Crews on water trucks and mine trucks fight fires, damp dust and wash down machines from inside the cab. They need a remote-controlled electric fire water cannon that aims and shapes its jet without anyone on the deck. We sell through dealers who fit and service it, so one fitter must be able to lift it and ordinary hand tools must be enough. It is a middle-priced product: cost matters, but a cannon that stops or drifts on site costs the dealer more.

It works outdoors in dust, sun, spray and constant shaking. It bolts to the deck by our own six-hole flange pattern. Our cab controller is supplied separately. It has three reversing 24 V outputs with an adjustable current limit, shorts each output at rest, reads switch and pulse signals, and connects by a 20-way cable plug.

| Need | Target or limit |
|---|---|
| Yearly volume | 1,000 |
| Water | 1100 L/min at 1.2 MPa |
| Throw, straight jet, still air | at least 50 m |
| Pattern | straight jet to fog of at least 90°, changed within 5 s |
| Aim | full circle; 40° below level to 80° above |
| Aiming speed | at least 8°/s, also when starting at full flow |
| Power off at full flow | aim must hold |
| Supply | 24 V DC, 230 W with all drives running |
| Mass | at most 20 kg |
| Height, nozzle level | at most 500 mm |
| Radius swept, nozzle level, supply cable apart | at most 320 mm |
| Deck interface | 50 mm inlet, six M10 bolts on a 115 mm circle |
| Electrical parts | IP65 |

# The design

**What the jet demands**

1. **Recoil sets the drives.** At 1.2 MPa water leaves at √(2 × 1.2 × 10⁶ / 1000) = 49 m/s. At 18.3 kg/s that is 900 N of recoil. The opening must be about 405 mm², as 49 m/s × 405 mm² × an assumed flow coefficient of 0.92 gives about 1100 L/min.

2. **The pipe is the frame.** A hose inside a separate fork would have to twist through a full circle under pressure. Instead, water rises through a pan swivel, a curved riser, a tilt swivel and an elbow. The bore is 50 mm throughout and the pipe 65 mm outside. At the riser's foot the recoil bends it with 900 N × 182 mm = 164 N·m, about 9 MPa.

3. **The jet runs 85 mm beside the pan axis, but through the tilt axis.** Recoil therefore turns only the pan: 900 N × 85 mm = 77 N·m, and about 84 N·m with an estimate for seals. Moving the tilt swivel sideways by 85 mm would remove that moment, but the riser would reach 234 mm to the side of the axis instead of 149. I keep the shorter casting and let the pan gear carry the moment.

**Two swivels from one set of pieces**

4. **Bearings.** Each stainless spigot runs in two sealed 60 × 78 × 10 mm ball bearings, one on each side of the worm wheel, with centres 35 mm apart. On the pan, recoil alone puts 900 × 237 / 35 = 6.1 kN on the upper one; I allow 6.5 kN against a static rating of 11.4. Water parts the joint with 1.2 MPa × π/4 × 56² = 3.0 kN, which a ring nut carries.

5. **A worm holds the aim.** A reversible gear would need a brake on each axis. A single-start worm of module 1.5 and 18 mm pitch diameter has a lead angle of 4.8° and locks itself above a friction of 0.08. If shaking lowers friction to 0.05, recoil puts about 0.6 N·m on a gearmotor that takes 1 N·m to turn back and is shorted at rest.

6. **Torque comes before speed.** The 80 W gearmotor gives 7 N·m at 80 rpm through 50:1. With a mesh efficiency of 0.345 from rest and 0.4 N·m lost in bearings and seals, the 48-tooth wheel gets (7 − 0.4) × 48 × 0.345 = 109 N·m against 84. A 25:1 head would double the speed but give only (3.5 − 0.4) × 48 × 0.345 = 51 N·m. The tilt uses the same drive, although its load is mainly the nozzle's weight and seals: 4.6 kg with its water, 140 mm out, makes 6 N·m, and the seals about 7. So the fitter sets the tilt output's current limit to 3.6 A and the pan's to 5.1, which keeps a start of both axes within the supply. The gearmotor gives 8 N·m at 5.1 A and about 5.6 at 3.6 A, so the tilt's wheel gets (5.6 − 0.4) × 48 × 0.345 = 86 N·m against 13.

7. **The worm's supports.** A needle bearing beside the mesh and a bronze bush at the motor end guide it; a needle thrust bearing each way takes 84 N·m / 36 mm = 2.3 kN. The tilt motor hangs down and leans by 16°. Hung straight, its near side would be 5 mm from the pan axis and would hit the riser's flange.

8. **Leaks go outside.** A brass seal ring carries the water O-ring. Weep holes behind it let leakage out, and two more O-rings guard the gear chamber.

9. **Stops and position.** A lug under each housing sets the hard stops; on the tilt it meets two pins in the spigot. A fixed pin would limit the pan to less than a turn, so there the lug pushes a dog along a slot, giving stops at ±184°. A magnetic encoder sits on each worm, and Hall sensors set its count. Limiting the pan avoids a slip ring, at the price of endless rotation.

**Jet and fog**

10. **Nozzle.** A 60 mm baffle faces a 45° cone in the body, leaving a 2.1 mm ring gap: π × 61.5 × 2.1 = 406 mm². A three-vane spider holds the stem and straightens the flow. A sleeve slides 20 mm over the body: forward it gathers the water into a jet, back it frees the fog. A twisting sleeve would need its own gearing; a 400 N linear actuator at 6 mm/s does it directly.

11. **Shroud.** Two ASA halves ride on the sleeve and cover the actuator, so no sliding seal is needed between them.

12. **Wiring.** One 13 mm cable enters a box behind the riser. A terminal board passes its cores to nine keyed sockets and makes 5 V for the encoders. Leads run outside the castings, where a dealer can replace them.

**Making, at 1,000 a year**

- Riser, elbow and two housings: A356, gravity die cast on sand cores. Parting planes and draft follow the bends; joint faces are machined, then the castings are coated.
- Base flange and two spigots: stainless steel, investment cast and machined; bearing seats are ground.
- Worm wheels: aluminium bronze, turned, broached and hobbed. Worms: 16MnCr5, turned, case-hardened, ground on the journals and polished on the flanks.
- Nozzle body, stem and baffle: stainless steel, turned. Sleeve: aluminium, turned and hard anodised.
- Seal rings and guide pin in brass, bushes in bronze, ring nuts in zinc-plated steel, encoder mounts in aluminium: all turned.
- Spider: sliced from an aluminium extrusion and turned. Actuator bracket: milled aluminium. Sensor covers: stainless sheet, laser cut and bent.
- Shroud halves: injection moulded. Bumper in EPDM and encoder caps in silicone: moulded. Terminal board: FR4.
- Bought: gearmotors, actuator, encoders, sensors, bearings, O-rings, box, glands, plug and fasteners.

**Assembly and service**

1. Press the needle bearing into each housing, then fit the first ball bearing, spigot, wheel, second bearing, ring nut and seal ring.
2. Wind in the worm; add its thrust bearing, bush and gearmotor. From the other end add the small thrust bearing, encoder mount, encoder and cap. Fit sensors, cover and magnets, and grease the chamber.
3. Join base, pan swivel, riser, tilt swivel and elbow. Test the waterway at 1.8 MPa.
4. Screw on the nozzle to the shoulder, then back by less than a turn until its set screw enters the elbow's slot.
5. Pin the actuator, close the shroud around its conduit, fit box and board, and lay the leads with slack.

Screws that clamp metal take medium thread-locking compound and undo with hand tools. Some screws under the riser's bends need a ball-end bit held at an angle. Grease nipples serve both worms and the sleeve.

**Check against the brief**

- Volume: met by the processes chosen.
- Flow: to be tested; the gap is sized for 1100 L/min.
- Throw of 50 m: to be tested.
- Fog: to be tested; the passage between 45° and 55° walls points to a 100° cone. Pattern change: 20 / 6 = 3.3 s at rated speed; the water's push on the sleeve has still to be worked out against the actuator's 400 N.
- Aim: met, ±180° and −45° to +90°.
- Speed: met by calculation, 80 rpm / 48 = 10°/s, and the pan starts at full flow. A dry mesh would need more than the rated 7 N·m and come within a tenth of the 8 N·m at the pan's current limit, so a greasing interval has to be set. The tilt starts by calculation, with 86 N·m against 13; its start at full flow has still to be tried at 3.6 A.
- Holding: met by calculation; to be confirmed on a shaking truck.
- Supply: met at nominal limits, (5.1 + 3.6 + 0.6) A × 24 V = 223 W with both axes at their current limits and the nozzle's actuator running. The 7 W left must cover encoders, sensors and the limits' error; if it doesn't, the tilt's limit must come down. With 5.1 A on the tilt as well, a start of both axes would take about 259 W for a moment.
- Mass: met, 17 kg.
- Height: met, 430 mm to the hood and about 15 mm more over the conduit.
- Swept radius: met, √(248² + 137²) = 283 mm at the mouth's edge.
- Deck interface: met, a 50 mm bore and six 11 mm holes on a 115 mm circle.
- Hand tools: missed inside the swivels, whose slotted ring nuts need a special socket. The nut must change, or the buyer be asked to accept the tool.
- Dust, sun, spray and shaking: not shown. The truck's accelerations have to be asked of the buyer and the riser's fatigue worked out; corrosion where stainless steel meets aluminium needs a salt-spray test, and dust and sun need a trial on site.
- IP65: to be tested on the assembly; motors, actuator, encoders, sensors and box are rated IP65 or better.
- Cost: not costed; castings, gears and bought units need quotes before release.

The weakest place is the worm mesh. The wheel's teeth are helical, not throated, so new flanks touch on a spot and must run in. An endurance run at full flow has to prove their wear. Before it, tooth stress has to be worked out at the pan's current limit, 125 N·m / 36 mm = 3.5 kN.

design.py (build123d, millimetres) builds the pieces and their assembly, and ends with product, the parts list, where each made piece names the folder of its shop programs. Its other words: bodies: what moves as one, the first standing still; joins: how the copies of a body hold; joints: a tree, each at 0 in the pose drawn; stops: copies that meet at the end of a range; couples: gears, screws, belts and cables; followers: pushed along until they touch; cables: drawn only; order: each copy with the way it comes from, and how far; show: about six seconds of the product at work; stands: false if it is held, hung or bolted down; mounted: what a wall, door or bench holds; pushed: stays until it is moved on; yearly: how many are made in a year; spec: the ratings, loads, sizes and flows of such a product; drives: what moves each axis; tools: tool points with their payload. Part 1 of 3:

FILE: design.py
"""Remote-controlled electric water cannon, 24 V, 1100 L/min at 1.2 MPa.

Water rises through the base and the pan swivel, follows the riser to the tilt swivel, turns in the
elbow and leaves by a jet and fog nozzle. Both swivels are the same unit: a cast housing that runs on
a stainless spigot, with a worm in the housing and a bronze wheel on the spigot.
The shroud rides on the pattern sleeve.
"""

import functools
import math

from build123d import *


# ---- Axes and waterway
TILT_Z = 295  # flange face to tilt axis
JET_Y = -85  # the jet runs beside the pan axis, in front of the tilt swivel
LEAN = 16  # the tilt drive leans by this angle
BASE_TURN = 13
SPIGOT_TURNS = (BASE_TURN, 45 - LEAN)
PAN_RANGE, PAN_STOP = (-180, 180), 184  # the controller's range, and the hard stop behind each end
TILT_RANGE, TILT_STOPS = (-45, 90), (-58, 96)
STROKE, OVERRUN = 20, 1  # pattern sleeve from fog to straight jet, and its room past each end switch
BORE = 50  # 2 inch waterway
PIPE_D = 65
DRAFT, BLEND = 1.5, 2.5
ROOF_DRAFT = 1  # backs of the cast flanges
SEAT_D = 11.5  # flat under an M6 head

# ---- Joint faces
PILOT_D, PILOT_H = 56, 3  # spigot into base and elbow
FACE_RING = (62, 2.5)  # O-ring, bore and cord
FACE_GROOVE_D, FACE_GROOVE_W, FACE_GROOVE_H = 67, 3.4, 1.9
SPIGOT_PCD, SPIGOT_SCREWS = 82, 4
COLLAR_D, COLLAR_PCD, COLLAR_SCREWS = 102, 89, 6
CLEAR = {3: 3.4, 4: 4.5, 5: 5.5, 6: 6.6, 8: 9}  # clearance holes

BASE_D, BASE_T, BASE_H, BASE_HUB_D = 134, 7, 38, 74
BASE_PCD, BASE_HOLES, BASE_HOLE_D, BASE_HOLE_TURN = 115, 6, 11, 15
BASE_BOSS_D, BASE_BOSS_H, PLINTH_D, PLINTH_Z, BASE_FILLET = 17, 32, 84, 14, 1.5
BASE_CBORE_D, BASE_CBORE_H = 11, 15
DOWEL_D, DOWEL_L, DOWEL_IN, DOWEL_TURN, DOWEL_RIB_D = 6, 16, 9, 45, 13  # clocks the spigot, midway between two mounting bolts

# ---- Swivel; z runs from the spigot's flange face toward the riser
SPIGOT_FLANGE_D, SPIGOT_FLANGE_T = 92, 8
# At full recoil the upper pan bearing carries 6.5 kN and the lower one 2.9 kN of thrust, against static ratings of 11.4 and 5.7.
BEARING_D, BEARING_OD, BEARING_W = 60, 78, 10  # 6812-2RS
BEARING_Z = (15, 50)
SHOULDER_D, NOSE_D, NOSE_Z, SPIGOT_END = 66, 56, 65.5, 77.7
NUT_Z, NUT_D, NUT_H, NUT_PITCH = 60, 70, 5, 1
NUT_SLOTS, NUT_SLOT_W, NUT_SLOT_H = 4, 5, 2
SPLINES, SPLINE_W, SPLINE_PLAY, SPLINE_FLARE = 4, 6, 0.06, 1  # open toward the nose, so that the wheel slides on; 33 MPa at full recoil
SPLINE_FLOOR, SPLINE_TOP, SPLINE_Z = 28.1, 28.3, 30
STRIKER_Z, STRIKER_DEEP, STRIKER_L = 4, 8, 14  # threaded magnets that the limit sensors see
# Tilt: each striker meets its own sensor, at -53 and +91 degrees. Pan: the one striker meets a sensor at 162 degrees either way,
# which sets the encoder's count; the stop keeps it from the other one, so that each sensor marks one angle only.
# The pan sensor on +x marks the left end, counter-clockwise from above.
STRIKERS = {"pan": (90 - BASE_TURN,), "tilt": (170, 350)}  # places in the spigot's rim
STRIKER_TURNS = STRIKERS["pan"] + STRIKERS["tilt"]
DUST_RING, SWIVEL_RING, GUARD_RING, SKIRT_RING = (66, 4.5), (55, 3), (55, 2), (74, 2)  # O-rings
SEAL_H, SEAL_SKIRT_D, SEAL_SKIRT_H = 18, 72, 6
SEAL_GROOVE_D, SEAL_GROOVE_Z, SEAL_GROOVE_W = 60.8, 13, 4
# What passes the swivel's O-ring leaves by the weep holes; the guard and skirt rings keep it from the gear chamber, which has a drain too.
GUARD_GROOVE_D, SKIRT_GROOVE_D, GUARD_GROOVE_Z, GUARD_GROOVE_W = 59.2, 74.6, 7, 2.6
WEEPS, WEEP_D, WEEP_Z, GUTTER_D, GUTTER_W = 2, 1.5, 11.3, 76, 2  # in the seal ring
DRAIN_D, DRAIN_X, DRAIN_Z = 2.5, 10, (26.5, NUT_Z + WEEP_Z)  # in the housing, lowest on the tilt swivel
SEAL_FLANGE_D, SEAL_PLAY = 80, 0.1  # the play lies over the bearing and under the riser
HOUSING_D, HOUSING_Z0, COLLAR_Z, HOUSING_Z1 = 88, 11.8, 58, 75
LIP_D, LIP_RELIEF_D, LIP_RELIEF_H, SEAT_LEAD = 67, 72, 0.5, 0.3
COLLAR_TAP = 12
CORE_D = 74

# ---- Hard stops, in the gap under the housing. Its lug meets two pins on the tilt spigot; on the pan spigot it pushes
# a dog along a slot to its end, which allows a little more than one turn.
STOP_R, STOP_D, STOP_SEAT_D, STOP_TOP, STOP_PIN_L = 41, 6, 5.97, 11.5, 10
STOP_TURN, STOP_HALF, STOP_INNER_R, STOP_Z0, STOP_HORN = 58, 14, 38.5, 8.3, 3  # the lug, with a hollow at each end
STOP_PIN_TURNS = [STOP_TURN + math.copysign(STOP_HALF, stop) + stop - SPIGOT_TURNS[1] for stop in TILT_STOPS]
DOG_L, DOG_SLOT_W, DOG_FILLET, DOG_DRAIN_D = 14, 6.6, 0.5, 3
DOG_Z, DOG_TURN = STOP_TOP - STOP_D, STOP_TURN + 180 - BASE_TURN
DOG_HALF = math.degrees(math.asin((DOG_L - STOP_D) / 2 / STOP_R))
DOG_TRAVEL = PAN_STOP - 180 + STOP_HALF + DOG_HALF
DOG_SLOT_HALF = DOG_TRAVEL + DOG_HALF - math.degrees((DOG_SLOT_W - STOP_D) / 2 / STOP_R)

# ---- Worm stage, 48:1; v runs along the worm toward the motor
MODULE, TEETH, PRESSURE_ANGLE, BACKLASH = 1.5, 48, 14.5, 0.14  # two or three teeth always carry
CENTRES, WORM_Z = 45, 39
WORM_LEAD = math.pi * MODULE
WORM_PITCH_D = 2 * CENTRES - MODULE * TEETH
WORM_OD, WORM_ROOT_D = WORM_PITCH_D + 2 * MODULE, WORM_PITCH_D - 2.5 * MODULE
HELIX = math.degrees(math.atan(MODULE / WORM_PITCH_D))  # 4.8 degrees: the worm locks itself above a friction of 0.08
WORM_FLANK = MODULE * math.tan(math.radians(PRESSURE_ANGLE))
TOOTH_GAIN = 0.4  # the bronze teeth are thickened at the cost of the hardened thread
WORM_GAP = WORM_LEAD / 2 + TOOTH_GAIN
WORM_GAP_ROOT, WORM_GAP_TIP = WORM_GAP - 2.5 * WORM_FLANK, WORM_GAP + 2 * WORM_FLANK
WHEEL_OD, WHEEL_FACE, WHEEL_PLAY = MODULE * (TEETH + 2), 18, 0.08
WHEEL_FOOT = 0.25  # degrees that a flank spreads between the base circle and the root
WHEEL_Z0, WHEEL_Z1 = BEARING_Z[0] + BEARING_W, BEARING_Z[1]
WORM_THREAD, WORM_NECK_D = 11, 14
WORM_END, WORM_JOURNAL_D, WORM_COLLAR_D, WORM_COLLAR = 63, 17, 29, (46, 50)
WORM_STEP, WORM_STEM_D, WORM_TAIL_V, WORM_TAIL_D, WORM_TIP = -29, 8, -58, 6, -82  # the stem carries no side load
WORM_FLAT, WORM_FLAT_L = 2.5, 22
WORM_HEAD_D, WORM_SOCKET, WORM_KEYWAY, KEY_RELIEF_D, KEY_RELIEF_W = 20, 22, 18, 14.4, 3  # the keyway runs out in a groove
END_PLAY, RUN_PLAY = 0.1, 0.04  # the end play lies at each thrust bearing
THRUST_BIG, THRUST_SMALL = (17, 30, 4), (8, 21, 5.75)  # needle thrust bearings with washers
NEEDLE_BEARING_BORE, NEEDLE_BEARING_OD, NEEDLE_BEARING_L = 12, 16, 10  # HK1210; its 770 N bend the journal by 32 MPa
NEEDLE_BEARING_NEEDLE, NEEDLE_BEARING_N, NEEDLE_BEARING_WALL = 1.5, 22, 0.5
NEEDLE_SEAT_D, NEEDLE_V = NEEDLE_BEARING_OD - 0.03, -27  # R7
NEEDLE_MOUTH_V, NEEDLE_LEAD, NEEDLE_WEB_D, NEEDLE_WEB_T = -16, 0.4, 13, 1.5  # lead-in and shoulder of its seat
BUSH_SEAT_D, BUSH_FLANGE_D, BUSH_FLANGE_T = 30.5, 34, 2
BUSH_RING, BUSH_GROOVE_D, BUSH_GROOVE_Z, BUSH_GROOVE_W = (17, 1.5), 19.5, 6, 2  # shaft seal toward the gearhead
GREASE_V, GREASE_R, GREASE_BOSS_D = 24, 17, 11  # the nipple on the barrel
BARREL_D, BARREL_END, BARREL_BORE_D = 28, -44, 22
CONE = ((36, 14), (45, 18), (58, 19.5))  # v and radius, where the barrel widens to the pad
PAD_V0, PAD_V1, PAD_STRIP, NUT_SEAT, WEB_V = 58, 67, 10, 21, 31
BUSH_SEAT_V = WORM_COLLAR[0] - 1
THRUST_SEAT_V = WORM_STEP - END_PLAY - THRUST_SMALL[2]

# ---- Gearmotor: 60 mm frame, four holes on 70, shaft 10 with a 4 mm key, 10 off centre
FRAME, FRAME_R, FRAME_PCD, SHAFT_OFFSET = 60, 4, 70, 10
GEARHEAD_L, MOTOR_FLANGE_T, CAN_L, BELL_L = 40, 7, 69, 26
GEARHEAD_BOSS_D, GEARHEAD_BOSS_H, SHAFT_D, SHAFT_L = 24, 3, 10, 24
SHAFT_KEY_W, SHAFT_KEY_TO = 4, 6.8
BRUSH_D, BRUSH_AT, BRUSH_FLAT, MOTOR_GLAND_TURN = 14, 130, 28.6, 48
BELL_BOSS_D, BELL_BOSS_H, BELL_SCREW_PCD, BELL_SCREW_SINK = 24, 2, 44, 3.5
BELL_TURNS = (180, 0)  # the pan motor is turned on its gearhead, so that its lead leaves toward the box
FRAME_HOLE = FRAME_PCD / 2 * math.sqrt(0.5)
PAD_X = SHAFT_OFFSET - CENTRES
PAD_HOLES = [(PAD_X + i * FRAME_HOLE, WORM_Z + k * FRAME_HOLE) for i in (-1, 1) for k in (-1, 1)]

# ---- Encoder; z runs outward from the barrel's end
MOUNT_THREAD_D, MOUNT_PITCH, MOUNT_CORE_D, MOUNT_PLUG_L = 22, 1, 21.1, THRUST_SEAT_V - BARREL_END  # the plug backs the small thrust bearing
MOUNT_PILOT_D, MOUNT_PILOT_H = 24, 2
STEM_RING, STEM_GROOVE_D, STEM_GROOVE_Z, STEM_GROOVE_W = (8, 2), 11.4, -3, 2.6  # shaft seal toward the encoder
MOUNT_NECK_D, MOUNT_NECK_L, MOUNT_D, MOUNT_CUP, MOUNT_L = 19, 6, 31, 11, 24
MOUNT_BORE_D, MOUNT_RECESS_D, MOUNT_RECESS_H = 8.4, 16, 8.5
HUB_COLLAR, HUB_SCREW_Z, KEY_HOLE_D = 7.5, 19.5, 3  # the hub's set screw, and the hole for its key
BEAD_D, BEAD_Z, BEAD_W = 29, 13, 3
ENCODER_D, ENCODER_L, ENCODER_HUB_D = 30, 28, 12
ENCODER_GAP = 0.5  # it has no bearings: its magnet hub floats with the worm
ENCODER_PCD, ENCODER_CBORE, ENCODER_TAP = 23, 4, 7
CAP_D, CAP_Z0, CAP_Z1, CAP_WALL = 35, 11.5, 56, 2.4  # stretched 0.4 a side over the mount
CAP_BAND_D, CAP_BAND_H = 37, 12
SPOUT_D, SPOUT_Z, SPOUT_R, SPOUT_TURN = 15, 46, 29, 35
SPOUT_BORE_D = 3.6  # grips and seals the lead

# ---- Limit sensors and their cover, on the swivel's -y side
SENSOR_PAD_Y, SENSOR_PAD_W, SENSOR_SINK = 47, 38, 1
SENSOR_X, SENSOR_SCREW_Z = 12.5, 37
SENSOR_W, SENSOR_Z0, SENSOR_L = 8, 8.5, 33  # 2.5 mm over the magnets
RIB_W, RIB_Z, RIB_SCREW_Z = 12, 24, 17
COVER_T, COVER_W, COVER_Z0, COVER_Z1, COVER_LEG, COVER_LEG_Z0 = 1.5, 43, 2, 54, 11, 13
SENSOR_Y = SENSOR_PAD_Y - SENSOR_SINK
COVER_Y = SENSOR_Y + SENSOR_W
COVER_HOLES = [(-SENSOR_X, SENSOR_SCREW_Z), (SENSOR_X, SENSOR_SCREW_Z), (0, RIB_SCREW_Z)]

# ---- Riser; z runs from its lower joint face
RISER_Z = BASE_H + HOUSING_Z1
RISER_T, RISER_R, RISER_FILLET, RISER_EDGE = 11, 50, 4, 1.5
RISER_JOINT_Y, RISER_LOOP_Y = 42, 66
RISER_H = TILT_Z - RISER_Z
RISER_BEND_Z = RISER_H - 3 * RISER_R
RISER_RECESS = NUT_Z + SEAL_H + SEAL_PLAY - HOUSING_Z1
STRUT_D, STRUT_Y = 17, 51
STUD_D, STUD_Y, STUD_Z, STUD_END, STUD_TAP = 15, 131, (100, 190), 8, 10

# ---- Junction box behind the riser
BOX_X, BOX_DEEP, BOX_LID, BOX_WALL, BOX_R = -35, 50, 15, 3, 5
BOX_Y, BOX_W, BOX_Z, BOX_H = 115, 65, 262, 120
BOX_SCREWS = [(i * (BOX_W / 2 - 6), k * (BOX_H / 2 - 6)) for i in (-1, 1) for k in (-1, 1)]
BOX_FIXING_D, BOX_FIXING_DEEP = 5, 10  # spare holes in the back of its corner posts
BOARD_W, BOARD_H, BOARD_T, BOARD_LIFT, BOARD_UP = 48, 88, 1.6, 11, 5
BOARD_HOLES = [(0, 38), (0, -20), (-19.5, -39.5), (19.5, -39.5)]
BOARD_HOLE_D, BOARD_R = 3.2, 2
SOCKET_X, MAIN_SOCKET = 17.5, (0, -30)
SOCKETS = {"nozzle": (-SOCKET_X, 34), "tilt encoder": (-SOCKET_X, 20), "tilt down": (-SOCKET_X, -5.5), "tilt up": (-SOCKET_X, 6.5), "pan motor": (-SOCKET_X, -17),
           "pan left": (SOCKET_X, 32), "pan right": (SOCKET_X, 18), "pan encoder": (SOCKET_X, 2), "tilt motor": (SOCKET_X, -17)}
GLAND_DEEP, CONDUIT_UP = 20, 34  # from the box's back, and above its middle
FAR_GLANDS = [(GLAND_DEEP + 3.5 + 2.5 * (-1) ** k, 11 - 17 * k) for k in range(4)]
NEAR_GLANDS = [(GLAND_DEEP + 3, 39 - 20 * k) for k in range(4)]

# ---- Elbow; the origin is its flange face, on the tilt axis
ELBOW_Y = RISER_JOINT_Y - HOUSING_Z1
ELBOW_JET = JET_Y - ELBOW_Y
ELBOW_R, ELBOW_FLANGE_D, ELBOW_FLANGE_T, LUG_R, LUG_T = 42, 82, 9, 7.5, 7
LUG_AT = SPIGOT_PCD / 2 * math.sqrt(0.5)
SEAM_W, SEAM_H = 1.2, 0.3  # the die's parting line
LUG_RELIEF_L = 21  # room to enter the two front screws
ELBOW_SHOULDER, ELBOW_THREAD_END, ELBOW_END, ELBOW_NOSE_D = 78, 96, 108, 56
NOZZLE_THREAD_D, NOZZLE_PITCH, NOZZLE_RELIEF = 59.6, 2.309, 4  # G2
POST_X, POST_W, POST_T, PIN_Z, FORK_W, FORK_Z = 45, 16, 18, 61, 8, 51
FORK_PLAY, TAIL_PLAY, FORK_LEAD = 0.2, 0.5, 0.8  # at the actuator's two ends

# ---- Nozzle; x runs from the tilt axis along the jet
MOUTH = 228
BODY_D, BODY_X0, BODY_X1, BODY_LIP_D = 66, ELBOW_SHOULDER, 215, 63
SLIDE_PLAY = 0.1
# The body is screwed up to the elbow's shoulder, and back by less than a turn until its set screw enters the slot that
# keeps it upright. It seals on the elbow's nose, so the threads need no timing.
LOCK_X, LOCK_D, LOCK_L, LOCK_SLOT_W, LOCK_FLOOR = 87, 5, 6, 5.1, 27.5
BODY_RELIEF_D, BODY_RELIEF_X, BODY_GROOVE_X = 61, (94, 98), 100  # the groove is that of the swivel's O-ring
SPIDER_X = ELBOW_END + 1
SPIDER_D, SPIDER_ID, SPIDER_L, SPIDER_HUB_D, VANES, VANE_T = 53, 49, 28, 17, 3, 3
SPIDER_PRESS = 0.05
SLEEVE_RING, SLEEVE_RING_ROOT, SLEEVE_RING_X, SLEEVE_RING_W = (60.5, 3), 60.7, 202.5, 4  # O-ring, squeezed by 12%
# The ring between the two cones narrows to the lip: 405 mm2 pass 1100 L/min at 1.2 MPa, in a fog cone of 100 degrees.
MOUTH_ANGLE, BAFFLE_ANGLE, JET_GAP = 45, 55, 2.1
MOUTH_SLOPE, BAFFLE_SLOPE = math.tan(math.radians(MOUTH_ANGLE)), math.tan(math.radians(BAFFLE_ANGLE))
BODY_CONE_X = BODY_X1 - (BODY_LIP_D - BORE) / 2 / MOUTH_SLOPE
BAFFLE_D, BAFFLE_TAIL_D, BAFFLE_FACE, BAFFLE_HUB_D, BAFFLE_END = 60, 14, 220, 26, 241
STEM_D, STEM_THREAD_D, STEM_THREAD_L, STEM_PILOT_D, STEM_END, STEM_TAP = 14, 10, 22, 11, 230, 17
SLEEVE_D, SLEEVE_X0, SLEEVE_X1 = 88, 100, 220
SLEEVE_CONES, SLEEVE_CONE_L = (12, 24, 38), 4  # narrow, medium and wide fog, met in turn over half the stroke
SLEEVE_SIDE, SLEEVE_TOP = 43, 41  # flats
BUMPER_D, BUMPER_X0, BUMPER_SEAT_D, BUMPER_SEAT_W = 97.6, 212, 83, 4
GUIDE_X, GUIDE_D, GUIDE_TIP, GUIDE_FLOOR, GUIDE_HEAD_D, GUIDE_HEAD_H = 177, 6, 30.5, 30, 13, 4
NIPPLE_SEAT, NIPPLE_SEAT_D = 40, 13
SLEEVE_TAP = 6.8

# ---- Pattern actuator and its bracket
TAIL_X = 180
ACTUATOR_PINS = TAIL_X - POST_X
ACTUATOR_LUG, ACTUATOR_GEAR, ACTUATOR_RISE = 16, (10, 38), 36
ACTUATOR_TUBE_D, ACTUATOR_TUBE_END, ACTUATOR_ROD_D, ACTUATOR_MOTOR_D, ACTUATOR_MOTOR_END = 24, 117, 14, 36, 96
BRACKET_L, BRACKET_W, BRACKET_T, BRACKET_TAB, BRACKET_SCREW_Y = 16, 31, 6.5, 6, 10.5

# ---- Shroud
SHROUD_WALL, SHROUD_D, SHROUD_X0, FLARE_D, FLARE_X = 3, 94.4, 70, 104, (203, 212)
HOOD_W, HOOD_TOP, HOOD_FRONT, HOOD_NOSE, HOOD_EDGE, HOOD_CREASE = 35, 135, 195, 20, 12, 6
HOOD_BACK = ((78, 5), (37, 90), (58, 140))  # x and z of its rear outline
HOOD_BACK_R = 25
SHROUD_HOLE_D, NOTCH_W, NOTCH_Z, CONDUIT_D, CONDUIT_Z = 69, 20, 73, 12, 113
NOTCH_DRAFT = 1.2  # over the notch's width: 3.4 degrees, as core and cavity shut on each other along its top
STRIP_X, STRIP_W, STRIP_Y, STRIP_BOSS_D, STRIP_DRAFT = (133, 202), 25, 53, 32, 8
CUP_D, CUP_HOLE_D, CUP_FLOOR, NIPPLE_HOLE_D = 18, 13.5, 3.5, 16
HOOD_SCREWS, HOOD_SCREW_SEAT = ((178, 103), (54, 88)), 25
HOOD_BOSS_D, HOOD_PILOT_D = 9.4, 3.8

MAIN_D, LEAD_D, SENSOR_LEAD_D, CORES_D = 13, 6, 4, 2.5
COIL_AT, COIL_R, TIE_Z = (-150, -55), 66, 16.7
TIE_R, TIE_D, TIE_TURNS = 15.5, 2, (160, 215)
BUNDLE_AT, BUNDLE_TIES, BUNDLE_R, BUNDLE_TIE_D = (-25, -38), (202, 173), 7.2, 1.5  # four leads, tied in front of the riser
PLUG_W, PLUG_H, PLUG_L, PLUG_WAYS, PLUG_PITCH = 33, 38, 30, (4, 5), 5.2

LOW = (Align.CENTER, Align.CENTER, Align.MIN)
HIGH = (Align.CENTER, Align.CENTER, Align.MAX)
SLOPE, ROOF = math.tan(math.radians(DRAFT)), math.tan(math.radians(ROOF_DRAFT))


# ---------------------------------------------------------------- helpers
def polar(radius, angle):
    return radius * math.cos(math.radians(angle)), radius * math.sin(math.radians(angle))


def outline(points, plane=Plane.XZ):
    """A flat face through the corners; on Plane.XZ they are radius and height of a turned piece."""
    return Face(Wire.make_polygon([plane.from_local_coords(p) for p in points]))


def facing(origin, normal):
    return Plane(origin=origin, z_dir=normal)


def drilled(plane, d, depth):
    """Cuts a hole from the plane, against its normal."""
    with Locations(plane):
        Cylinder(d / 2, depth, align=HIGH, mode=Mode.SUBTRACT)


def tapped(plane, d, pitch, depth):
    """Cuts a blind thread, and its core hole 1.5 pitches and a little further."""
    drilled(plane, d, depth)
    drilled(plane, round(d - pitch, 1), depth + 1.6 * pitch)


def groove_cut(inner_d, z, width):
    revolve(outline([(inner_d / 2, z), (inner_d, z), (inner_d, z + width), (inner_d / 2, z + width)]), mode=Mode.SUBTRACT)


def groove_in(outer_d, z, width):
    with Locations((0, 0, z)):
        Cylinder(outer_d / 2, width, align=LOW, mode=Mode.SUBTRACT)


def roof(ridge, normal, pull):
    """Cuts off what lies beyond a face that has draft to both sides of its ridge."""
    for side in (-1, 1):
        split(bisect_by=facing(ridge, Vector(normal) + Vector(pull) * side * ROOF), keep=Keep.BOTTOM)


def thread(male, d, pitch, start, end):
    return {"male": male, "d": d, "pitch": pitch, "from": list(start), "to": list(end)}


def face_seat(plane, pilot_d, pilot_h, groove_at=0):
    """Cuts the recess for a pilot, its lead-in, and the groove of the face O-ring."""
    drilled(plane, pilot_d, pilot_h)
    with Locations(plane):
        Cone(pilot_d / 2 - 0.1, pilot_d / 2 + 0.4, 0.5, align=HIGH, mode=Mode.SUBTRACT)
    groove = Face(Wire.make_circle(FACE_GROOVE_D / 2), [Wire.make_circle(FACE_GROOVE_D / 2 - FACE_GROOVE_W)])
    extrude(plane.offset(-groove_at) * groove, -FACE_GROOVE_H, mode=Mode.SUBTRACT)


# ---------------------------------------------------------------- base
DOWEL_AT = polar(SPIGOT_PCD / 2, DOWEL_TURN)


def base_casting(stock=0):
    with BuildPart() as casting:
        with Locations((0, 0, -stock)):
            Cylinder(BASE_D / 2, BASE_T + stock, align=LOW)
        with BuildSketch(Plane.XZ) as hub:
            Polygon((0, 0), (PLINTH_D / 2, 0), (PLINTH_D / 2, PLINTH_Z), (BASE_HUB_D / 2, PLINTH_Z), (BASE_HUB_D / 2, BASE_H + stock), (0, BASE_H + stock), align=None)
            fillet(hub.vertices().group_by(Axis.Y)[1], BASE_FILLET)
        revolve(axis=Axis.Z)
        with Locations((0, 0, BASE_T)), PolarLocations(SPIGOT_PCD / 2, SPIGOT_SCREWS):
            Cylinder(BASE_BOSS_D / 2, BASE_BOSS_H - BASE_T, align=LOW)
        with Locations((*DOWEL_AT, BASE_T)):
            Cylinder(DOWEL_RIB_D / 2, BASE_H - BASE_T + stock, align=LOW)
        step = casting.edges().filter_by_position(Axis.Z, BASE_T - 0.1, BASE_T + 0.1).filter_by(GeomType.CIRCLE)
        fillet([e for e in step if e.radius < BASE_D / 2 - 1], BASE_FILLET)
        fillet(casting.edges().filter_by(GeomType.CIRCLE).filter_by(lambda e: e.radius > BASE_D / 2 - 1).sort_by(Axis.Z)[-1], 1)
        Cylinder(BORE / 2, 3 * BASE_H, mode=Mode.SUBTRACT)
    return casting.part


def make_base_flange():
    with BuildPart() as base:
        add(base_casting())
        face_seat(Plane.XY.offset(BASE_H), PILOT_D, PILOT_H + 0.3)
        drilled(facing((*DOWEL_AT, BASE_H), (0, 0, 1)), DOWEL_D, DOWEL_IN + 1)
        with PolarLocations(BASE_PCD / 2, BASE_HOLES, BASE_HOLE_TURN):
            Hole(BASE_HOLE_D / 2)
        with PolarLocations(SPIGOT_PCD / 2, SPIGOT_SCREWS):
            Hole(CLEAR[6] / 2)
            Cylinder(BASE_CBORE_D / 2, BASE_CBORE_H, align=LOW, mode=Mode.SUBTRACT)
    return base.part


# ---------------------------------------------------------------- swivel
# Turned outlines are (radius, height), from the lower end upward.
SPIGOT_PILOT = [(PILOT_D / 2 - 0.53, -PILOT_H), (PILOT_D / 2 - 0.03, 0.5 - PILOT_H), (PILOT_D / 2 - 0.03, 0),
                (SPIGOT_FLANGE_D / 2 - 0.5, 0), (SPIGOT_FLANGE_D / 2, 0.5)]
SPIGOT_SHANK = [(SPIGOT_FLANGE_D / 2, SPIGOT_FLANGE_T - 0.5), (SPIGOT_FLANGE_D / 2 - 0.5, SPIGOT_FLANGE_T),
                (SHOULDER_D / 2, SPIGOT_FLANGE_T), (SHOULDER_D / 2, BEARING_Z[0]), (BEARING_D / 2, BEARING_Z[0]),
                (BEARING_D / 2, NOSE_Z - 1), (BEARING_D / 2 - 1, NOSE_Z), (NOSE_D / 2 - 0.1, NOSE_Z),
                (NOSE_D / 2 - 0.1, SPIGOT_END - 1.5), (NOSE_D / 2 - 0.8, SPIGOT_END)]
SPLINE_MOUTH = [(NOSE_Z - 2 * SPLINE_FLARE, SPLINE_W / 2), (NOSE_Z, SPLINE_W / 2 + SPLINE_FLARE)]
STOP_PINS = [(*polar(STOP_R, turn), STOP_TOP - STOP_PIN_L) for turn in STOP_PIN_TURNS]
DOG_DRAINS = [polar(STOP_R, DOG_TURN + side * DOG_TRAVEL) for side in (-1, 1)]


def dog_slot():
    with BuildPart() as slot:
        with BuildSketch(Plane.XY.offset(DOG_Z)):
            SlotArc(Edge.make_circle(STOP_R, start_angle=DOG_TURN - DOG_SLOT_HALF, end_angle=DOG_TURN + DOG_SLOT_HALF), DOG_SLOT_W)
        extrude(amount=STOP_D, dir=(0, 0, 1))
        fillet(slot.edges().group_by(Axis.Z)[0], DOG_FILLET)
    return slot.part


def make_spigot():
    slot = dog_slot()
    with BuildPart() as spigot:
        revolve(outline([(BORE / 2, -PILOT_H), *SPIGOT_PILOT, *SPIGOT_SHANK, (BORE / 2, SPIGOT_END)]))
        with PolarLocations(SPIGOT_PCD / 2, SPIGOT_SCREWS):
            Cylinder(3, SPIGOT_FLANGE_T, align=LOW, mode=Mode.SUBTRACT)
        drilled(facing((*DOWEL_AT, SPIGOT_FLANGE_T), (0, 0, 1)), DOWEL_D + 0.1, SPIGOT_FLANGE_T)
        for turn in STRIKER_TURNS:
            tapped(facing((*polar(SPIGOT_FLANGE_D / 2, turn), STRIKER_Z), (*polar(1, turn), 0)), 4, 0.7, STRIKER_DEEP)
        for k in range(SPLINES):
            out = (*polar(1, 360 * k / SPLINES), 0)
            with BuildSketch(Plane(Vector(out) * SPLINE_FLOOR, (0, 0, 1), out)):
                with Locations(((SPLINE_Z + NOSE_Z) / 2, 0)):
                    SlotCenterToCenter(NOSE_Z - SPLINE_Z, SPLINE_W)
                Polygon(*((z, -half) for z, half in SPLINE_MOUTH), *SPLINE_MOUTH[::-1], align=None)
            extrude(amount=SPLINE_W, mode=Mode.SUBTRACT)
        with Locations(*STOP_PINS):
            Cylinder(STOP_SEAT_D / 2, STOP_PIN_L, align=LOW, mode=Mode.SUBTRACT)
        add(slot, mode=Mode.SUBTRACT)
        with Locations(*DOG_DRAINS):
            Cylinder(DOG_DRAIN_D / 2, SPIGOT_FLANGE_T, align=LOW, mode=Mode.SUBTRACT)
    return spigot.part


def wheel_section(z):
    """The involute teeth at height z from the middle of the face."""
    pitch = MODULE * TEETH / 2
    base, root, tip = pitch * math.cos(math.radians(PRESSURE_ANGLE)), pitch - 1.25 * MODULE, WHEEL_OD / 2
    involute = lambda r: math.tan(math.acos(base / r)) - math.acos(base / r)
    half = lambda r: math.degrees((WORM_GAP - BACKLASH) / (2 * pitch) + involute(pitch) - involute(r))
    twist = math.degrees(z * math.tan(math.radians(HELIX)) / pitch)
    edges = []
    for k in range(TEETH):
        at = lambda r, side: Vector(*polar(r, twist + 360 * k / TEETH + side * half(r)), z)
        foot = lambda side, tooth=k: Vector(*polar(root, twist + 360 * tooth / TEETH + side * (half(base) + WHEEL_FOOT)), z)
        edges += [Edge.make_line(foot(-1), at(base, -1)), Edge.make_three_point_arc(at(base, -1), at(pitch, -1), at(tip, -1)), Edge.make_line(at(tip, -1), at(tip, 1)),
                  Edge.make_three_point_arc(at(tip, 1), at(pitch, 1), at(base, 1)), Edge.make_line(at(base, 1), foot(1)), Edge.make_line(foot(1), foot(-1, k + 1))]
    return Face(Wire(edges))


WHEEL_HUB = (WHEEL_Z0 - WORM_Z, WHEEL_Z1 - WORM_Z)
WHEEL_R = (BEARING_D + WHEEL_PLAY) / 2  # the play comes off the bore, as the shaft is also the bearings' seat
# The plain end of the bore centres the wheel before its splines enter.
WHEEL_BORE = [(WHEEL_R + 0.5, WHEEL_HUB[0]), (WHEEL_R, WHEEL_HUB[0] + 0.5), (WHEEL_R, SPLINE_Z - WORM_Z), (SPLINE_TOP, SPLINE_Z - WORM_Z + 1), (SPLINE_TOP, WHEEL_HUB[1])]


def spline_bore():
    """The splines stand inward, so the rim under the teeth is whole."""
    with BuildSketch() as bore:
        Circle(WHEEL_R)
        with PolarLocations(SPLINE_TOP, SPLINES):
            Rectangle(SPLINE_W, SPLINE_W - SPLINE_PLAY, align=(Align.MIN, Align.CENTER), mode=Mode.SUBTRACT)
    return bore.sketch


def make_worm_wheel():
    # Aluminium bronze CuAl10Ni5Fe4, for a slow and heavily loaded mesh; it is run in under load against its hardened, polished worm.
    # The hob feeds only along the axis, so the teeth are helical and not throated
    with BuildPart() as wheel:
        loft([wheel_section(-WHEEL_FACE / 2), wheel_section(WHEEL_FACE / 2)], ruled=True)
        with Locations((0, 0, WHEEL_HUB[0])):
            Cylinder(SHOULDER_D / 2, WHEEL_Z1 - WHEEL_Z0, align=LOW)
        revolve(outline([(0, WHEEL_HUB[0]), *WHEEL_BORE, (0, WHEEL_HUB[1])]), mode=Mode.SUBTRACT)
        extrude(spline_bore(), WHEEL_Z1, both=True, mode=Mode.SUBTRACT)
    return wheel.part


NUT_OUTSIDE = [(SHOULDER_D / 2, 0), (NUT_D / 2, 1), (NUT_D / 2, NUT_H)]


def make_ring_nut():
    """Clamps both inner rings and the wheel, and carries the water's thrust."""
    with BuildPart() as nut:
        revolve(outline([(BEARING_D / 2, 0), *NUT_OUTSIDE, (BEARING_D / 2, NUT_H)]))
        with Locations((0, 0, NUT_H)), PolarLocations(NUT_D / 2, NUT_SLOTS):
            Box(NUT_D / 4, NUT_SLOT_W, NUT_SLOT_H, align=HIGH, mode=Mode.SUBTRACT)
    return nut.part


SEAL_OUTSIDE = [(BEARING_OD / 2 - 0.53, SEAL_PLAY), (BEARING_OD / 2 - 0.03, SEAL_PLAY + 0.5), (BEARING_OD / 2 - 0.03, HOUSING_Z1 - NUT_Z),
                (SEAL_FLANGE_D / 2 - 0.04, HOUSING_Z1 - NUT_Z), (SEAL_FLANGE_D / 2 - 0.04, SEAL_H - 0.5), (SEAL_FLANGE_D / 2 - 0.54, SEAL_H)]
SEAL_INSIDE = [(SEAL_SKIRT_D / 2, SEAL_PLAY), (SEAL_SKIRT_D / 2, SEAL_SKIRT_H), (NOSE_D / 2 + 0.5, SEAL_SKIRT_H), (NOSE_D / 2, SEAL_SKIRT_H + 0.5), (NOSE_D / 2, SEAL_H)]
WEEP_SEATS = [facing((*polar(BEARING_OD / 2, 360 * k / WEEPS), WEEP_Z), (*polar(1, 360 * k / WEEPS), 0)) for k in range(WEEPS)]


def make_seal_ring():
    """Sits on the housing by its flange, which centres the riser; carries the swivel's O-rings and keeps the upper bearing in."""
    with BuildPart() as ring:
        revolve(outline(SEAL_OUTSIDE + SEAL_INSIDE[::-1]))
        groove_in(SEAL_GROOVE_D, SEAL_GROOVE_Z, SEAL_GROOVE_W)
        groove_in(GUARD_GROOVE_D, GUARD_GROOVE_Z, GUARD_GROOVE_W)
        groove_cut(SKIRT_GROOVE_D, GUARD_GROOVE_Z, GUARD_GROOVE_W)
        groove_cut(GUTTER_D, WEEP_Z - GUTTER_W / 2, GUTTER_W)
        for seat in WEEP_SEATS:
            drilled(seat, WEEP_D, BEARING_OD / 4)
    return ring.part


def barrel_section(v, radius):
    """Round toward -x, and running on with draft to the parting at x = 0."""
    plane = Plane((-CENTRES, v, WORM_Z), (1, 0, 0), (0, -1, 0))
    x, z = -radius * math.sin(math.radians(DRAFT)), radius * math.cos(math.radians(DRAFT))
    wide = z + (CENTRES - x) * SLOPE
    back = Wire.make_polygon([(x, -z), (CENTRES, -wide), (CENTRES, wide), (x, z)], close=False)
    return plane * Face(Wire([Edge.make_three_point_arc((x, z), (-radius, 0), (x, -z)), *back.edges()]))


def drafted_block(half_w, y, z, stock):
    """A pad on the -y side, across the parting at x = 0."""
    def section(x):
        more = stock * (1 + (half_w - abs(x)) * SLOPE)
        top = z - abs(x) * SLOPE
        return outline([(-y - more, HOUSING_Z0 - more), (5 - CORE_D / 2, HOUSING_Z0 - more), (5 - CORE_D / 2, top), (-y - more, top)], Plane.YZ.offset(x))
    return loft([section(x) for x in (-half_w, 0, half_w)], ruled=True, mode=Mode.PRIVATE)


GREASE_SEAT = facing((-CENTRES - GREASE_R, GREASE_V, WORM_Z), (-1, 0, 0))
STOP_HOLLOWS = [polar(STOP_R, STOP_TURN + side * STOP_HALF) for side in (-1, 1)]


def housing_casting(stock=0):
    """Parted at x = 0. Faces that are machined carry stock, and draft with it; the stop lug is milled out of the lower one's."""
    z0, z1, pad_x = STOP_Z0 if stock else HOUSING_Z0, HOUSING_Z1, PAD_X - FRAME / 2
    with BuildPart() as casting:
        with BuildSketch(Plane.XZ) as drum:
            Polygon((0, z0 - 4 * stock), (HOUSING_D / 2, z0 - 1.2 * stock), (HOUSING_D / 2, COLLAR_Z - 1.5), (COLLAR_D / 2, COLLAR_Z),
                    (COLLAR_D / 2, z1 + stock), (0, z1 + 5 * stock), align=None)
            fillet(drum.vertices().filter_by(lambda v: abs(v.Y - COLLAR_Z + 1.5) < 0.01), 1.5)
        revolve(axis=Axis.Z)
        rows = [(BARREL_END - 5, BARREL_D / 2), *CONE, (PAD_V0 + 1, CONE[-1][1])]
        barrel = loft([barrel_section(v, r) for v, r in rows], ruled=True, mode=Mode.PRIVATE)
        add(barrel.split(facing((0, BARREL_END - 2.6 * stock, 0), (stock * SLOPE, 1, 0))))
        with BuildSketch(Plane.XY.offset(WORM_Z)):  # web between the barrel's cone and the collar
            Polygon((0, WEB_V - 5), (0, PAD_V0), (-PAD_V0, PAD_V0), (-PAD_V0, WEB_V), align=None)
            Circle(COLLAR_D / 2 - 0.2, mode=Mode.INTERSECT)
        extrude(amount=COLLAR_Z + 1 - WORM_Z)
        with BuildSketch(Plane.XY.offset(WORM_Z - FRAME)):
            Polygon((pad_x, PAD_V0 - 1), (0, PAD_V0 - 1 + pad_x * SLOPE), (0, PAD_V1 + 2.5 * stock), (pad_x, PAD_V1 + stock), align=None)
        plate = extrude(amount=2 * FRAME, mode=Mode.PRIVATE)
        with BuildSketch(Plane.XZ.offset(-PAD_V1 - 5)) as square:
            narrow, wide = FRAME / 2 - 0.5, FRAME / 2 - 0.5 - pad_x * math.tan(math.radians(1))
            Polygon((pad_x, WORM_Z - narrow), (0, WORM_Z - wide), (0, WORM_Z + wide), (pad_x, WORM_Z + narrow), align=None)
            fillet(square.vertices().group_by(Axis.X)[0], FRAME_R)
        add(plate & extrude(amount=20, mode=Mode.PRIVATE))
        add(drafted_block(SENSOR_PAD_W / 2, SENSOR_PAD_Y, COLLAR_Z + 1, stock))
        on_drum = lambda p: abs(math.hypot(p.X, p.Y) - HOUSING_D / 2) < 0.01 and HOUSING_Z0 + 3 < p.Z < COLLAR_Z - 3
        fillet([e for e in casting.edges().filter_by(GeomType.ELLIPSE) if on_drum(e @ 0.5)], 1.5)
        add(drafted_block(RIB_W / 2, COVER_Y, RIB_Z, stock))
        with Locations(GREASE_SEAT):
            Cone(GREASE_BOSS_D / 2 + GREASE_R * SLOPE, GREASE_BOSS_D / 2, GREASE_R, align=HIGH)
    return casting.part


def make_swivel_housing():
    pad, end = facing((-CENTRES, PAD_V1, WORM_Z), (0, 1, 0)), facing((-CENTRES, BARREL_END, WORM_Z), (0, -1, 0))
    with BuildPart() as housing:
        add(housing_casting())
        seat = [(0, HOUSING_Z0), (LIP_D / 2, HOUSING_Z0), (LIP_D / 2, BEARING_Z[0] - LIP_RELIEF_H), (LIP_RELIEF_D / 2, BEARING_Z[0] - LIP_RELIEF_H),
                (LIP_RELIEF_D / 2, BEARING_Z[0]), (BEARING_OD / 2, BEARING_Z[0]), (BEARING_OD / 2, HOUSING_Z1 - SEAT_LEAD),
                (BEARING_OD / 2 + SEAT_LEAD, HOUSING_Z1), (0, HOUSING_Z1)]
        revolve(outline(seat), mode=Mode.SUBTRACT)
        for k in range(COLLAR_SCREWS):
            tapped(facing((*polar(COLLAR_PCD / 2, 360 * k / COLLAR_SCREWS), HOUSING_Z1), (0, 0, 1)), 6, 1, COLLAR_TAP)
        for z in DRAIN_Z:
            drilled(facing((DRAIN_X, COLLAR_D / 2, z), (0, 1, 0)), DRAIN_D, COLLAR_D / 4 + 3)
        # Stop lug
        half = STOP_HALF - STOP_HORN
        lug = [(STOP_INNER_R, STOP_Z0), (HOUSING_D / 2, STOP_Z0), (HOUSING_D / 2, HOUSING_Z0), (STOP_INNER_R, HOUSING_Z0)]
        revolve(outline(lug, Plane.XZ.rotated((0, 0, STOP_TURN - half))), revolution_arc=2 * half)
        with Locations((0, 0, HOUSING_Z0)), Locations(*STOP_HOLLOWS):
            Cylinder(STOP_D / 2, STOP_D, align=HIGH, mode=Mode.SUBTRACT)
        # Worm bore, from the pad
        drilled(pad, BUSH_FLANGE_D + 0.2, BUSH_FLANGE_T)
        drilled(pad, BUSH_SEAT_D, PAD_V1 - BUSH_SEAT_V)
        drilled(pad, BARREL_BORE_D, PAD_V1 - NEEDLE_MOUTH_V)
        drilled(pad, NEEDLE_SEAT_D, PAD_V1 - NEEDLE_V)
        with Locations(pad.offset(NEEDLE_MOUTH_V - PAD_V1)):
            Cone(NEEDLE_SEAT_D / 2, NEEDLE_SEAT_D / 2 + NEEDLE_LEAD, NEEDLE_LEAD * math.sqrt(3), align=HIGH, mode=Mode.SUBTRACT)
        drilled(pad, NEEDLE_WEB_D, PAD_V1 - BARREL_END)
        # From the encoder's end: pilot, thread and room for the small thrust bearing
        drilled(end, MOUNT_PILOT_D, MOUNT_PILOT_H)
        drilled(end, MOUNT_THREAD_D, MOUNT_PLUG_L + 1)
        drilled(end, MOUNT_CORE_D, NEEDLE_V - NEEDLE_WEB_T - BARREL_END)
        drilled(GREASE_SEAT, 6, GREASE_R)
        # Pad: inner edge, seats for the nuts, screw holes
        with Locations((PAD_X + FRAME / 2, PAD_V0 - 4, WORM_Z)):
            Box(10, 20, 2 * FRAME, align=(Align.MIN, Align.MIN, Align.CENTER), mode=Mode.SUBTRACT)
        for side in (-1, 1):
            with Locations((PAD_X, PAD_V0 - 2, WORM_Z + side * (NUT_SEAT + PAD_STRIP))):
                Box(2 * FRAME, 4, 2 * PAD_STRIP, mode=Mode.SUBTRACT)
        for x, z in PAD_HOLES:
            drilled(facing((x, PAD_V1, z), (0, 1, 0)), CLEAR[4], PAD_V1 - PAD_V0)
        with Locations((0, -SENSOR_PAD_Y, COLLAR_Z)):  # the sensor pad is faced up to the collar
            Box(2 * SENSOR_PAD_W, 10, 10, align=(Align.CENTER, Align.MAX, Align.MAX), mode=Mode.SUBTRACT)
        with BuildSketch(Plane.XZ.offset(SENSOR_Y)):  # channels that keep the sensors square
            with Locations((0, SENSOR_Z0)), GridLocations(2 * SENSOR_X, 0, 2, 1):
                SlotCenterToCenter(2 * SENSOR_L, SENSOR_W + 0.1, rotation=90)
        extrude(amount=SENSOR_SINK, mode=Mode.SUBTRACT)
        for (x, z), y in zip(COVER_HOLES, (SENSOR_Y, SENSOR_Y, COVER_Y)):
            tapped(facing((x, -y, z), (0, -1, 0)), 3, 0.5, 6 if x else 8)
    return housing.part


WORM_DRIVE_END = [(WORM_COLLAR_D / 2, WORM_COLLAR[1]), (WORM_JOURNAL_D / 2 - RUN_PLAY / 2, WORM_COLLAR[1]),
                  (WORM_JOURNAL_D / 2 - RUN_PLAY / 2, WORM_END - 0.5), (WORM_JOURNAL_D / 2 - RUN_PLAY / 2 - 0.5, WORM_END)]
WORM_TAIL = [(WORM_TAIL_D / 2 - 0.52, WORM_TIP), (WORM_TAIL_D / 2 - 0.02, WORM_TIP + 0.5), (WORM_TAIL_D / 2 - 0.02, WORM_TAIL_V), (WORM_STEM_D / 2 - RUN_PLAY / 2, WORM_TAIL_V + 1)]
WORM_STEM = [(WORM_STEM_D / 2 - RUN_PLAY / 2, WORM_STEP), (NEEDLE_BEARING_BORE / 2 - 0.3, WORM_STEP), (NEEDLE_BEARING_BORE / 2, WORM_STEP + 0.5), (NEEDLE_BEARING_BORE / 2, -WORM_THREAD - 4),
             (WORM_NECK_D / 2, -WORM_THREAD - 3), (WORM_OD / 2, -WORM_THREAD)]
WORM_NECK = [(WORM_OD / 2, WORM_THREAD), (WORM_NECK_D / 2, WORM_THREAD + 7), (WORM_NECK_D / 2, WORM_COLLAR[0] - 16), (WORM_HEAD_D / 2, WORM_COLLAR[0] - 10),
             (WORM_HEAD_D / 2, WORM_COLLAR[0]), (WORM_COLLAR_D / 2, WORM_COLLAR[0])]
WORM_CENTRE_D = 2.4  # centre hole in the tail


def make_worm():
    # Case-hardened; its journals are ground, and its flanks polished in place of thread grinding
    over = WORM_GAP_TIP / 2 + 0.2 * WORM_FLANK / MODULE
    gap = [(WORM_ROOT_D / 2, -WORM_GAP_ROOT / 2), (WORM_OD / 2 + 0.2, -over), (WORM_OD / 2 + 0.2, over), (WORM_ROOT_D / 2, WORM_GAP_ROOT / 2)]
    turn = Solid.sweep(outline(gap), Wire([Edge.make_helix(WORM_LEAD, WORM_LEAD, WORM_PITCH_D / 2)]), is_frenet=True)
    with BuildPart() as worm:
        revolve(outline([(0, WORM_TIP + WORM_CENTRE_D / 2), (WORM_CENTRE_D / 2, WORM_TIP), *WORM_TAIL, *WORM_STEM, *WORM_NECK, *WORM_DRIVE_END, (0, WORM_END)]))
        for k in range(-4, 5):
            add(Pos(0, 0, k * WORM_LEAD) * turn, mode=Mode.SUBTRACT)
        drilled(Plane.XY.offset(WORM_END), SHAFT_D, WORM_SOCKET)
        groove_in(KEY_RELIEF_D, WORM_END - WORM_KEYWAY - KEY_RELIEF_W, KEY_RELIEF_W)
        with Locations((0, 0, WORM_END)):
            Box(SHAFT_KEY_TO, SHAFT_KEY_W, WORM_KEYWAY, align=(Align.MIN, Align.CENTER, Align.MAX), mode=Mode.SUBTRACT)
        with Locations((WORM_FLAT, 0, WORM_TIP)):
            Box(WORM_TAIL_D, WORM_TAIL_D, WORM_FLAT_L, align=(Align.MIN, Align.CENTER, Align.MIN), mode=Mode.SUBTRACT)
    return worm.part


BUSH_L = PAD_V1 - WORM_COLLAR[1] - THRUST_BIG[2] - END_PLAY
BUSH_OUTSIDE = [(BUSH_SEAT_D / 2 - 0.52, 0), (BUSH_SEAT_D / 2 - 0.02, 0.5), (BUSH_SEAT_D / 2 - 0.02, BUSH_L - BUSH_FLANGE_T),
                (BUSH_FLANGE_D / 2, BUSH_L - BUSH_FLANGE_T), (BUSH_FLANGE_D / 2, BUSH_L)]
BUSH_INSIDE = [(WORM_JOURNAL_D / 2, 0), (WORM_JOURNAL_D / 2, BUSH_L - GEARHEAD_BOSS_H - 0.3),
               (GEARHEAD_BOSS_D / 2 + 0.05, BUSH_L - GEARHEAD_BOSS_H - 0.3), (GEARHEAD_BOSS_D / 2 + 0.05, BUSH_L)]


def make_worm_bush():
    """Guides the worm, backs its thrust bearing and centres the gearhead, which clamps its flange."""
    with BuildPart() as bush:
        revolve(outline(BUSH_OUTSIDE + BUSH_INSIDE[::-1]))
        groove_in(BUSH_GROOVE_D, BUSH_GROOVE_Z, BUSH_GROOVE_W)
    return bush.part


MOUNT_PLUG = [(MOUNT_THREAD_D / 2 - 0.7, -MOUNT_PLUG_L), (MOUNT_THREAD_D / 2, 0.7 - MOUNT_PLUG_L), (MOUNT_THREAD_D / 2, -MOUNT_PILOT_H),
              (MOUNT_PILOT_D / 2 - 0.03, -MOUNT_PILOT_H), (MOUNT_PILOT_D / 2 - 0.03, 0)]
MOUNT_OUTSIDE = [(MOUNT_NECK_D / 2, 0), (MOUNT_NECK_D / 2, MOUNT_NECK_L), (MOUNT_D / 2, MOUNT_CUP), (MOUNT_D / 2, MOUNT_L - 1), (MOUNT_D / 2 - 0.5, MOUNT_L)]
MOUNT_INSIDE = [(MOUNT_BORE_D / 2, -MOUNT_PLUG_L), (MOUNT_BORE_D / 2, MOUNT_L - MOUNT_RECESS_H),
                (MOUNT_RECESS_D / 2, MOUNT_L - MOUNT_RECESS_H), (MOUNT_RECESS_D / 2, MOUNT_L)]
MOUNT_RELIEF_D, MOUNT_RELIEF_W = 20.4, 2

def make_encoder_mount():
    with BuildPart() as mount:
        revolve(outline(MOUNT_PLUG + MOUNT_OUTSIDE + MOUNT_INSIDE[::-1]))
        groove_cut(BEAD_D, BEAD_Z, BEAD_W)
        groove_cut(MOUNT_RELIEF_D, -MOUNT_PILOT_H - MOUNT_RELIEF_W, MOUNT_RELIEF_W)
        groove_in(STEM_GROOVE_D, STEM_GROOVE_Z, STEM_GROOVE_W)
        for side in (-1, 1):
            tapped(facing((0, side * ENCODER_PCD / 2, MOUNT_L), (0, 0, 1)), 3, 0.5, ENCODER_TAP)
        drilled(facing((MOUNT_D / 2, 0, HUB_SCREW_Z), (1, 0, 0)), KEY_HOLE_D, MOUNT_D / 2)
    return mount.part


CAP_R = CAP_D / 2 - CAP_WALL
CAP_INSIDE = [(CAP_R, CAP_Z0), (CAP_R, BEAD_Z + 0.2), (BEAD_D / 2 + 0.2, BEAD_Z + 0.9), (BEAD_D / 2 + 0.2, BEAD_Z + BEAD_W - 0.9),
              (CAP_R, BEAD_Z + BEAD_W - 0.2), (CAP_R, CAP_Z1 - CAP_WALL), (0, CAP_Z1 - CAP_WALL)]


def cap_body():
    with BuildPart() as body:
        with Locations((0, 0, CAP_Z0)):
            Cylinder(CAP_D / 2, CAP_Z1 - CAP_Z0, align=LOW)
        with Locations(facing((0, 0, SPOUT_Z), (1, 0, 0))):
            Cone(SPOUT_D / 2 + 1, SPOUT_D / 2, SPOUT_R, align=LOW)
        fillet([body.edges().sort_by(Axis.Z)[-1], body.edges().sort_by(Axis.X)[-1]], 2)
        with BuildSketch(Plane.XZ) as band:
            Polygon((0, CAP_Z0), (CAP_BAND_D / 2, CAP_Z0), (CAP_BAND_D / 2, CAP_Z0 + CAP_BAND_H), (CAP_R, CAP_Z0 + CAP_BAND_H + 2 * CAP_WALL), align=None)
            fillet(band.vertices().group_by(Axis.X)[-1], 1)
        revolve(axis=Axis.Z)
    return body.part


def make_encoder_cap():
    with BuildPart() as cap:
        add(cap_body())
        revolve(outline([(0, CAP_Z0), *CAP_INSIDE]), mode=Mode.SUBTRACT)
        drilled(facing((SPOUT_R, 0, SPOUT_Z), (1, 0, 0)), SPOUT_BORE_D, SPOUT_R)
    return cap.part


def make_sensor_cover():
    """z = 0 is the outer face, the legs stand up; y is the swivel's z."""
    with BuildPart() as cover:
        with BuildSketch(Plane.XZ.offset(-COVER_Z1)) as channel:
            Rectangle(COVER_W, COVER_LEG, align=(Align.CENTER, Align.MIN))
            fillet(channel.vertices().group_by(Axis.Y)[0], 2 * COVER_T)
            with Locations((0, COVER_T)):
                RectangleRounded(COVER_W - 2 * COVER_T, 2 * COVER_LEG, COVER_T, align=(Align.CENTER, Align.MIN), mode=Mode.SUBTRACT)
        extrude(amount=COVER_Z1 - COVER_LEG_Z0)
        with Locations((0, COVER_Z0, 0)):
            Box(COVER_W - 4 * COVER_T - 1, COVER_Z1 - COVER_Z0, COVER_T, align=(Align.CENTER, Align.MIN, Align.MIN))
        with Locations(*COVER_HOLES):
            Hole(CLEAR[3] / 2)
    return cover.part


# ---------------------------------------------------------------- riser and elbow
RISER_FACES = (Plane.XY, Plane((0, RISER_JOINT_Y, RISER_H), (math.cos(math.radians(LEAN)), 0, -math.sin(math.radians(LEAN))), (0, 1, 0)))


def riser_pipe(d, ends=0):
    """The two bends and the straight between them; ends runs it on past both joint faces."""
    path = [(0, RISER_BEND_Z), (RISER_R, RISER_BEND_Z + RISER_R), (RISER_LOOP_Y, RISER_BEND_Z + RISER_R), (RISER_LOOP_Y, RISER_H)]
    a, b, c, e = (Vector(0, y, z) for y, z in path)
    edges = [Edge.make_tangent_arc(a, (0, 0, 1), b), Edge.make_line(b, c), Edge.make_tangent_arc(c, (0, 1, 0), e)]
    if ends:
        edges = [Edge.make_line((0, 0, -ends), a), *edges, Edge.make_line(e, (0, RISER_JOINT_Y - ends, RISER_H))]
    return Solid.sweep(Face(Wire.make_circle(d / 2, Plane.XY.offset(-ends if ends else RISER_BEND_Z))), Wire(edges))


def riser_flange(length, stock):
    """Its back falls away from the parting on both sides."""
    with BuildPart() as flange:
        Cylinder(COLLAR_D / 2, 2 * RISER_T + 0.1)
        fillet(flange.edges().filter_by(GeomType.CIRCLE).sort_by(Axis.Z)[-1], RISER_EDGE)
        roof((0, 0, -2 * stock), (0, 0, -1), (stock, 0, 0))
        roof((0, 0, RISER_T), (0, 0, 1), (1, 0, 0))
        Cylinder(PIPE_D / 2, length, align=LOW)
        back = flange.edges().filter_by(GeomType.ELLIPSE)
        fillet([e for e in back if math.hypot((e @ 0.5).X, (e @ 0.5).Y) < PIPE_D / 2 + 1], RISER_FILLET)
    return flange.part


def collar_screws(face):
    """The seats of a joint's screws, each a flat in the flange's back."""
    places = [face.from_local_coords(polar(COLLAR_PCD / 2, 360 * k / COLLAR_SCREWS)) for k in range(COLLAR_SCREWS)]
    return [Plane(p + face.z_dir * round(RISER_T - (abs(p.X) + SEAT_D / 2) * ROOF, 2), face.x_dir, face.z_dir) for p in places]


def riser_casting(stock=0):
    """Solid, parted at x = 0."""
    with BuildPart() as casting:
        add(riser_pipe(PIPE_D))
        add(riser_flange(RISER_BEND_Z, stock))
        add(Plane((0, RISER_JOINT_Y, RISER_H), (1, 0, 0), (0, 1, 0)) * riser_flange(RISER_LOOP_Y - RISER_JOINT_Y, stock))
        with Locations((0, STRUT_Y, RISER_BEND_Z + RISER_R)):  # ties the upper flange to the lower bend
            Cylinder(STRUT_D / 2, 2 * RISER_R - COLLAR_D / 2 + 1, align=LOW)
        for z in STUD_Z:  # carry the junction box
            for x in (BOX_X, STUD_END):
                with Locations(facing((0, STUD_Y, z), (x, 0, 0))):
                    Cone(STUD_D / 2 + 0.5, STUD_D / 2 + 0.5 - abs(x) * SLOPE, abs(x), align=LOW)
        curved = lambda: casting.edges().filter_by(GeomType.LINE, reverse=True)
        for z in STUD_Z:
            fillet([e for e in curved().filter_by(GeomType.BSPLINE) if math.hypot((e @ 0.5).Y - STUD_Y, (e @ 0.5).Z - z) < STUD_D / 2 + 1], BLEND)
        on_strut = lambda p: abs(math.hypot(p.X, p.Y - STRUT_Y) - STRUT_D / 2) < 0.1 and 0 < p.Z - RISER_BEND_Z - RISER_R - PIPE_D / 4 < PIPE_D / 3
        fillet([e for e in curved() if on_strut(e @ 0.5)], BLEND)
        with Locations(*(seat for face in RISER_FACES for seat in collar_screws(face))):
            Cylinder(SEAT_D / 2, 1, align=LOW, mode=Mode.SUBTRACT)
    return casting.part


def make_riser():
    with BuildPart() as riser:
        add(riser_casting())
        add(riser_pipe(BORE, ends=5), mode=Mode.SUBTRACT)
        for face in RISER_FACES:
            face_seat(face.reverse(), SEAL_FLANGE_D, RISER_RECESS, RISER_RECESS)
            with Locations(face), PolarLocations(COLLAR_PCD / 2, COLLAR_SCREWS):
                Cylinder(CLEAR[6] / 2, RISER_T, align=LOW, mode=Mode.SUBTRACT)
        for z in STUD_Z:
            tapped(facing((BOX_X, STUD_Y, z), (-1, 0, 0)), 5, 0.8, STUD_TAP)
    return riser.part


def elbow_pipe(d, start, end, seam=False):
    a, b = Vector(0, ELBOW_JET + ELBOW_R, 0), Vector(ELBOW_R, ELBOW_JET, 0)
    path = Wire([Edge.make_line((0, start, 0), a), Edge.make_tangent_arc(a, (0, -1, 0), b), Edge.make_line(b, (end, ELBOW_JET, 0))])
    with BuildSketch(Plane((0, start, 0), (1, 0, 0), (0, 1, 0))) as section:
        Circle(d / 2)
        if seam:
            with PolarLocations(0, 2):
                Polygon((d / 2 - SEAM_H, -SEAM_W), (d / 2 + SEAM_H, 0), (d / 2 - SEAM_H, SEAM_W), align=None)
    return Solid.sweep(section.sketch.face(), path)


def elbow_flange():
    """Round, with four lugs whose sides run to the parting with draft."""
    out, inner = LUG_AT + LUG_R, LUG_AT - LUG_R
    with BuildSketch() as flange:
        with BuildSketch(mode=Mode.PRIVATE) as lug:
            Polygon((0, 0), (out + LUG_AT * SLOPE, 0), (out - LUG_R * SLOPE, out), (inner + LUG_R * SLOPE, out), (inner - LUG_AT * SLOPE, 1), align=None)
            fillet(lug.vertices().group_by(Axis.Y)[-1], LUG_R - 0.3)
        add(lug.sketch)
        mirror(about=Plane.YZ)
        mirror(about=Plane.XZ)
        Circle(ELBOW_FLANGE_D / 2)
    return flange.sketch
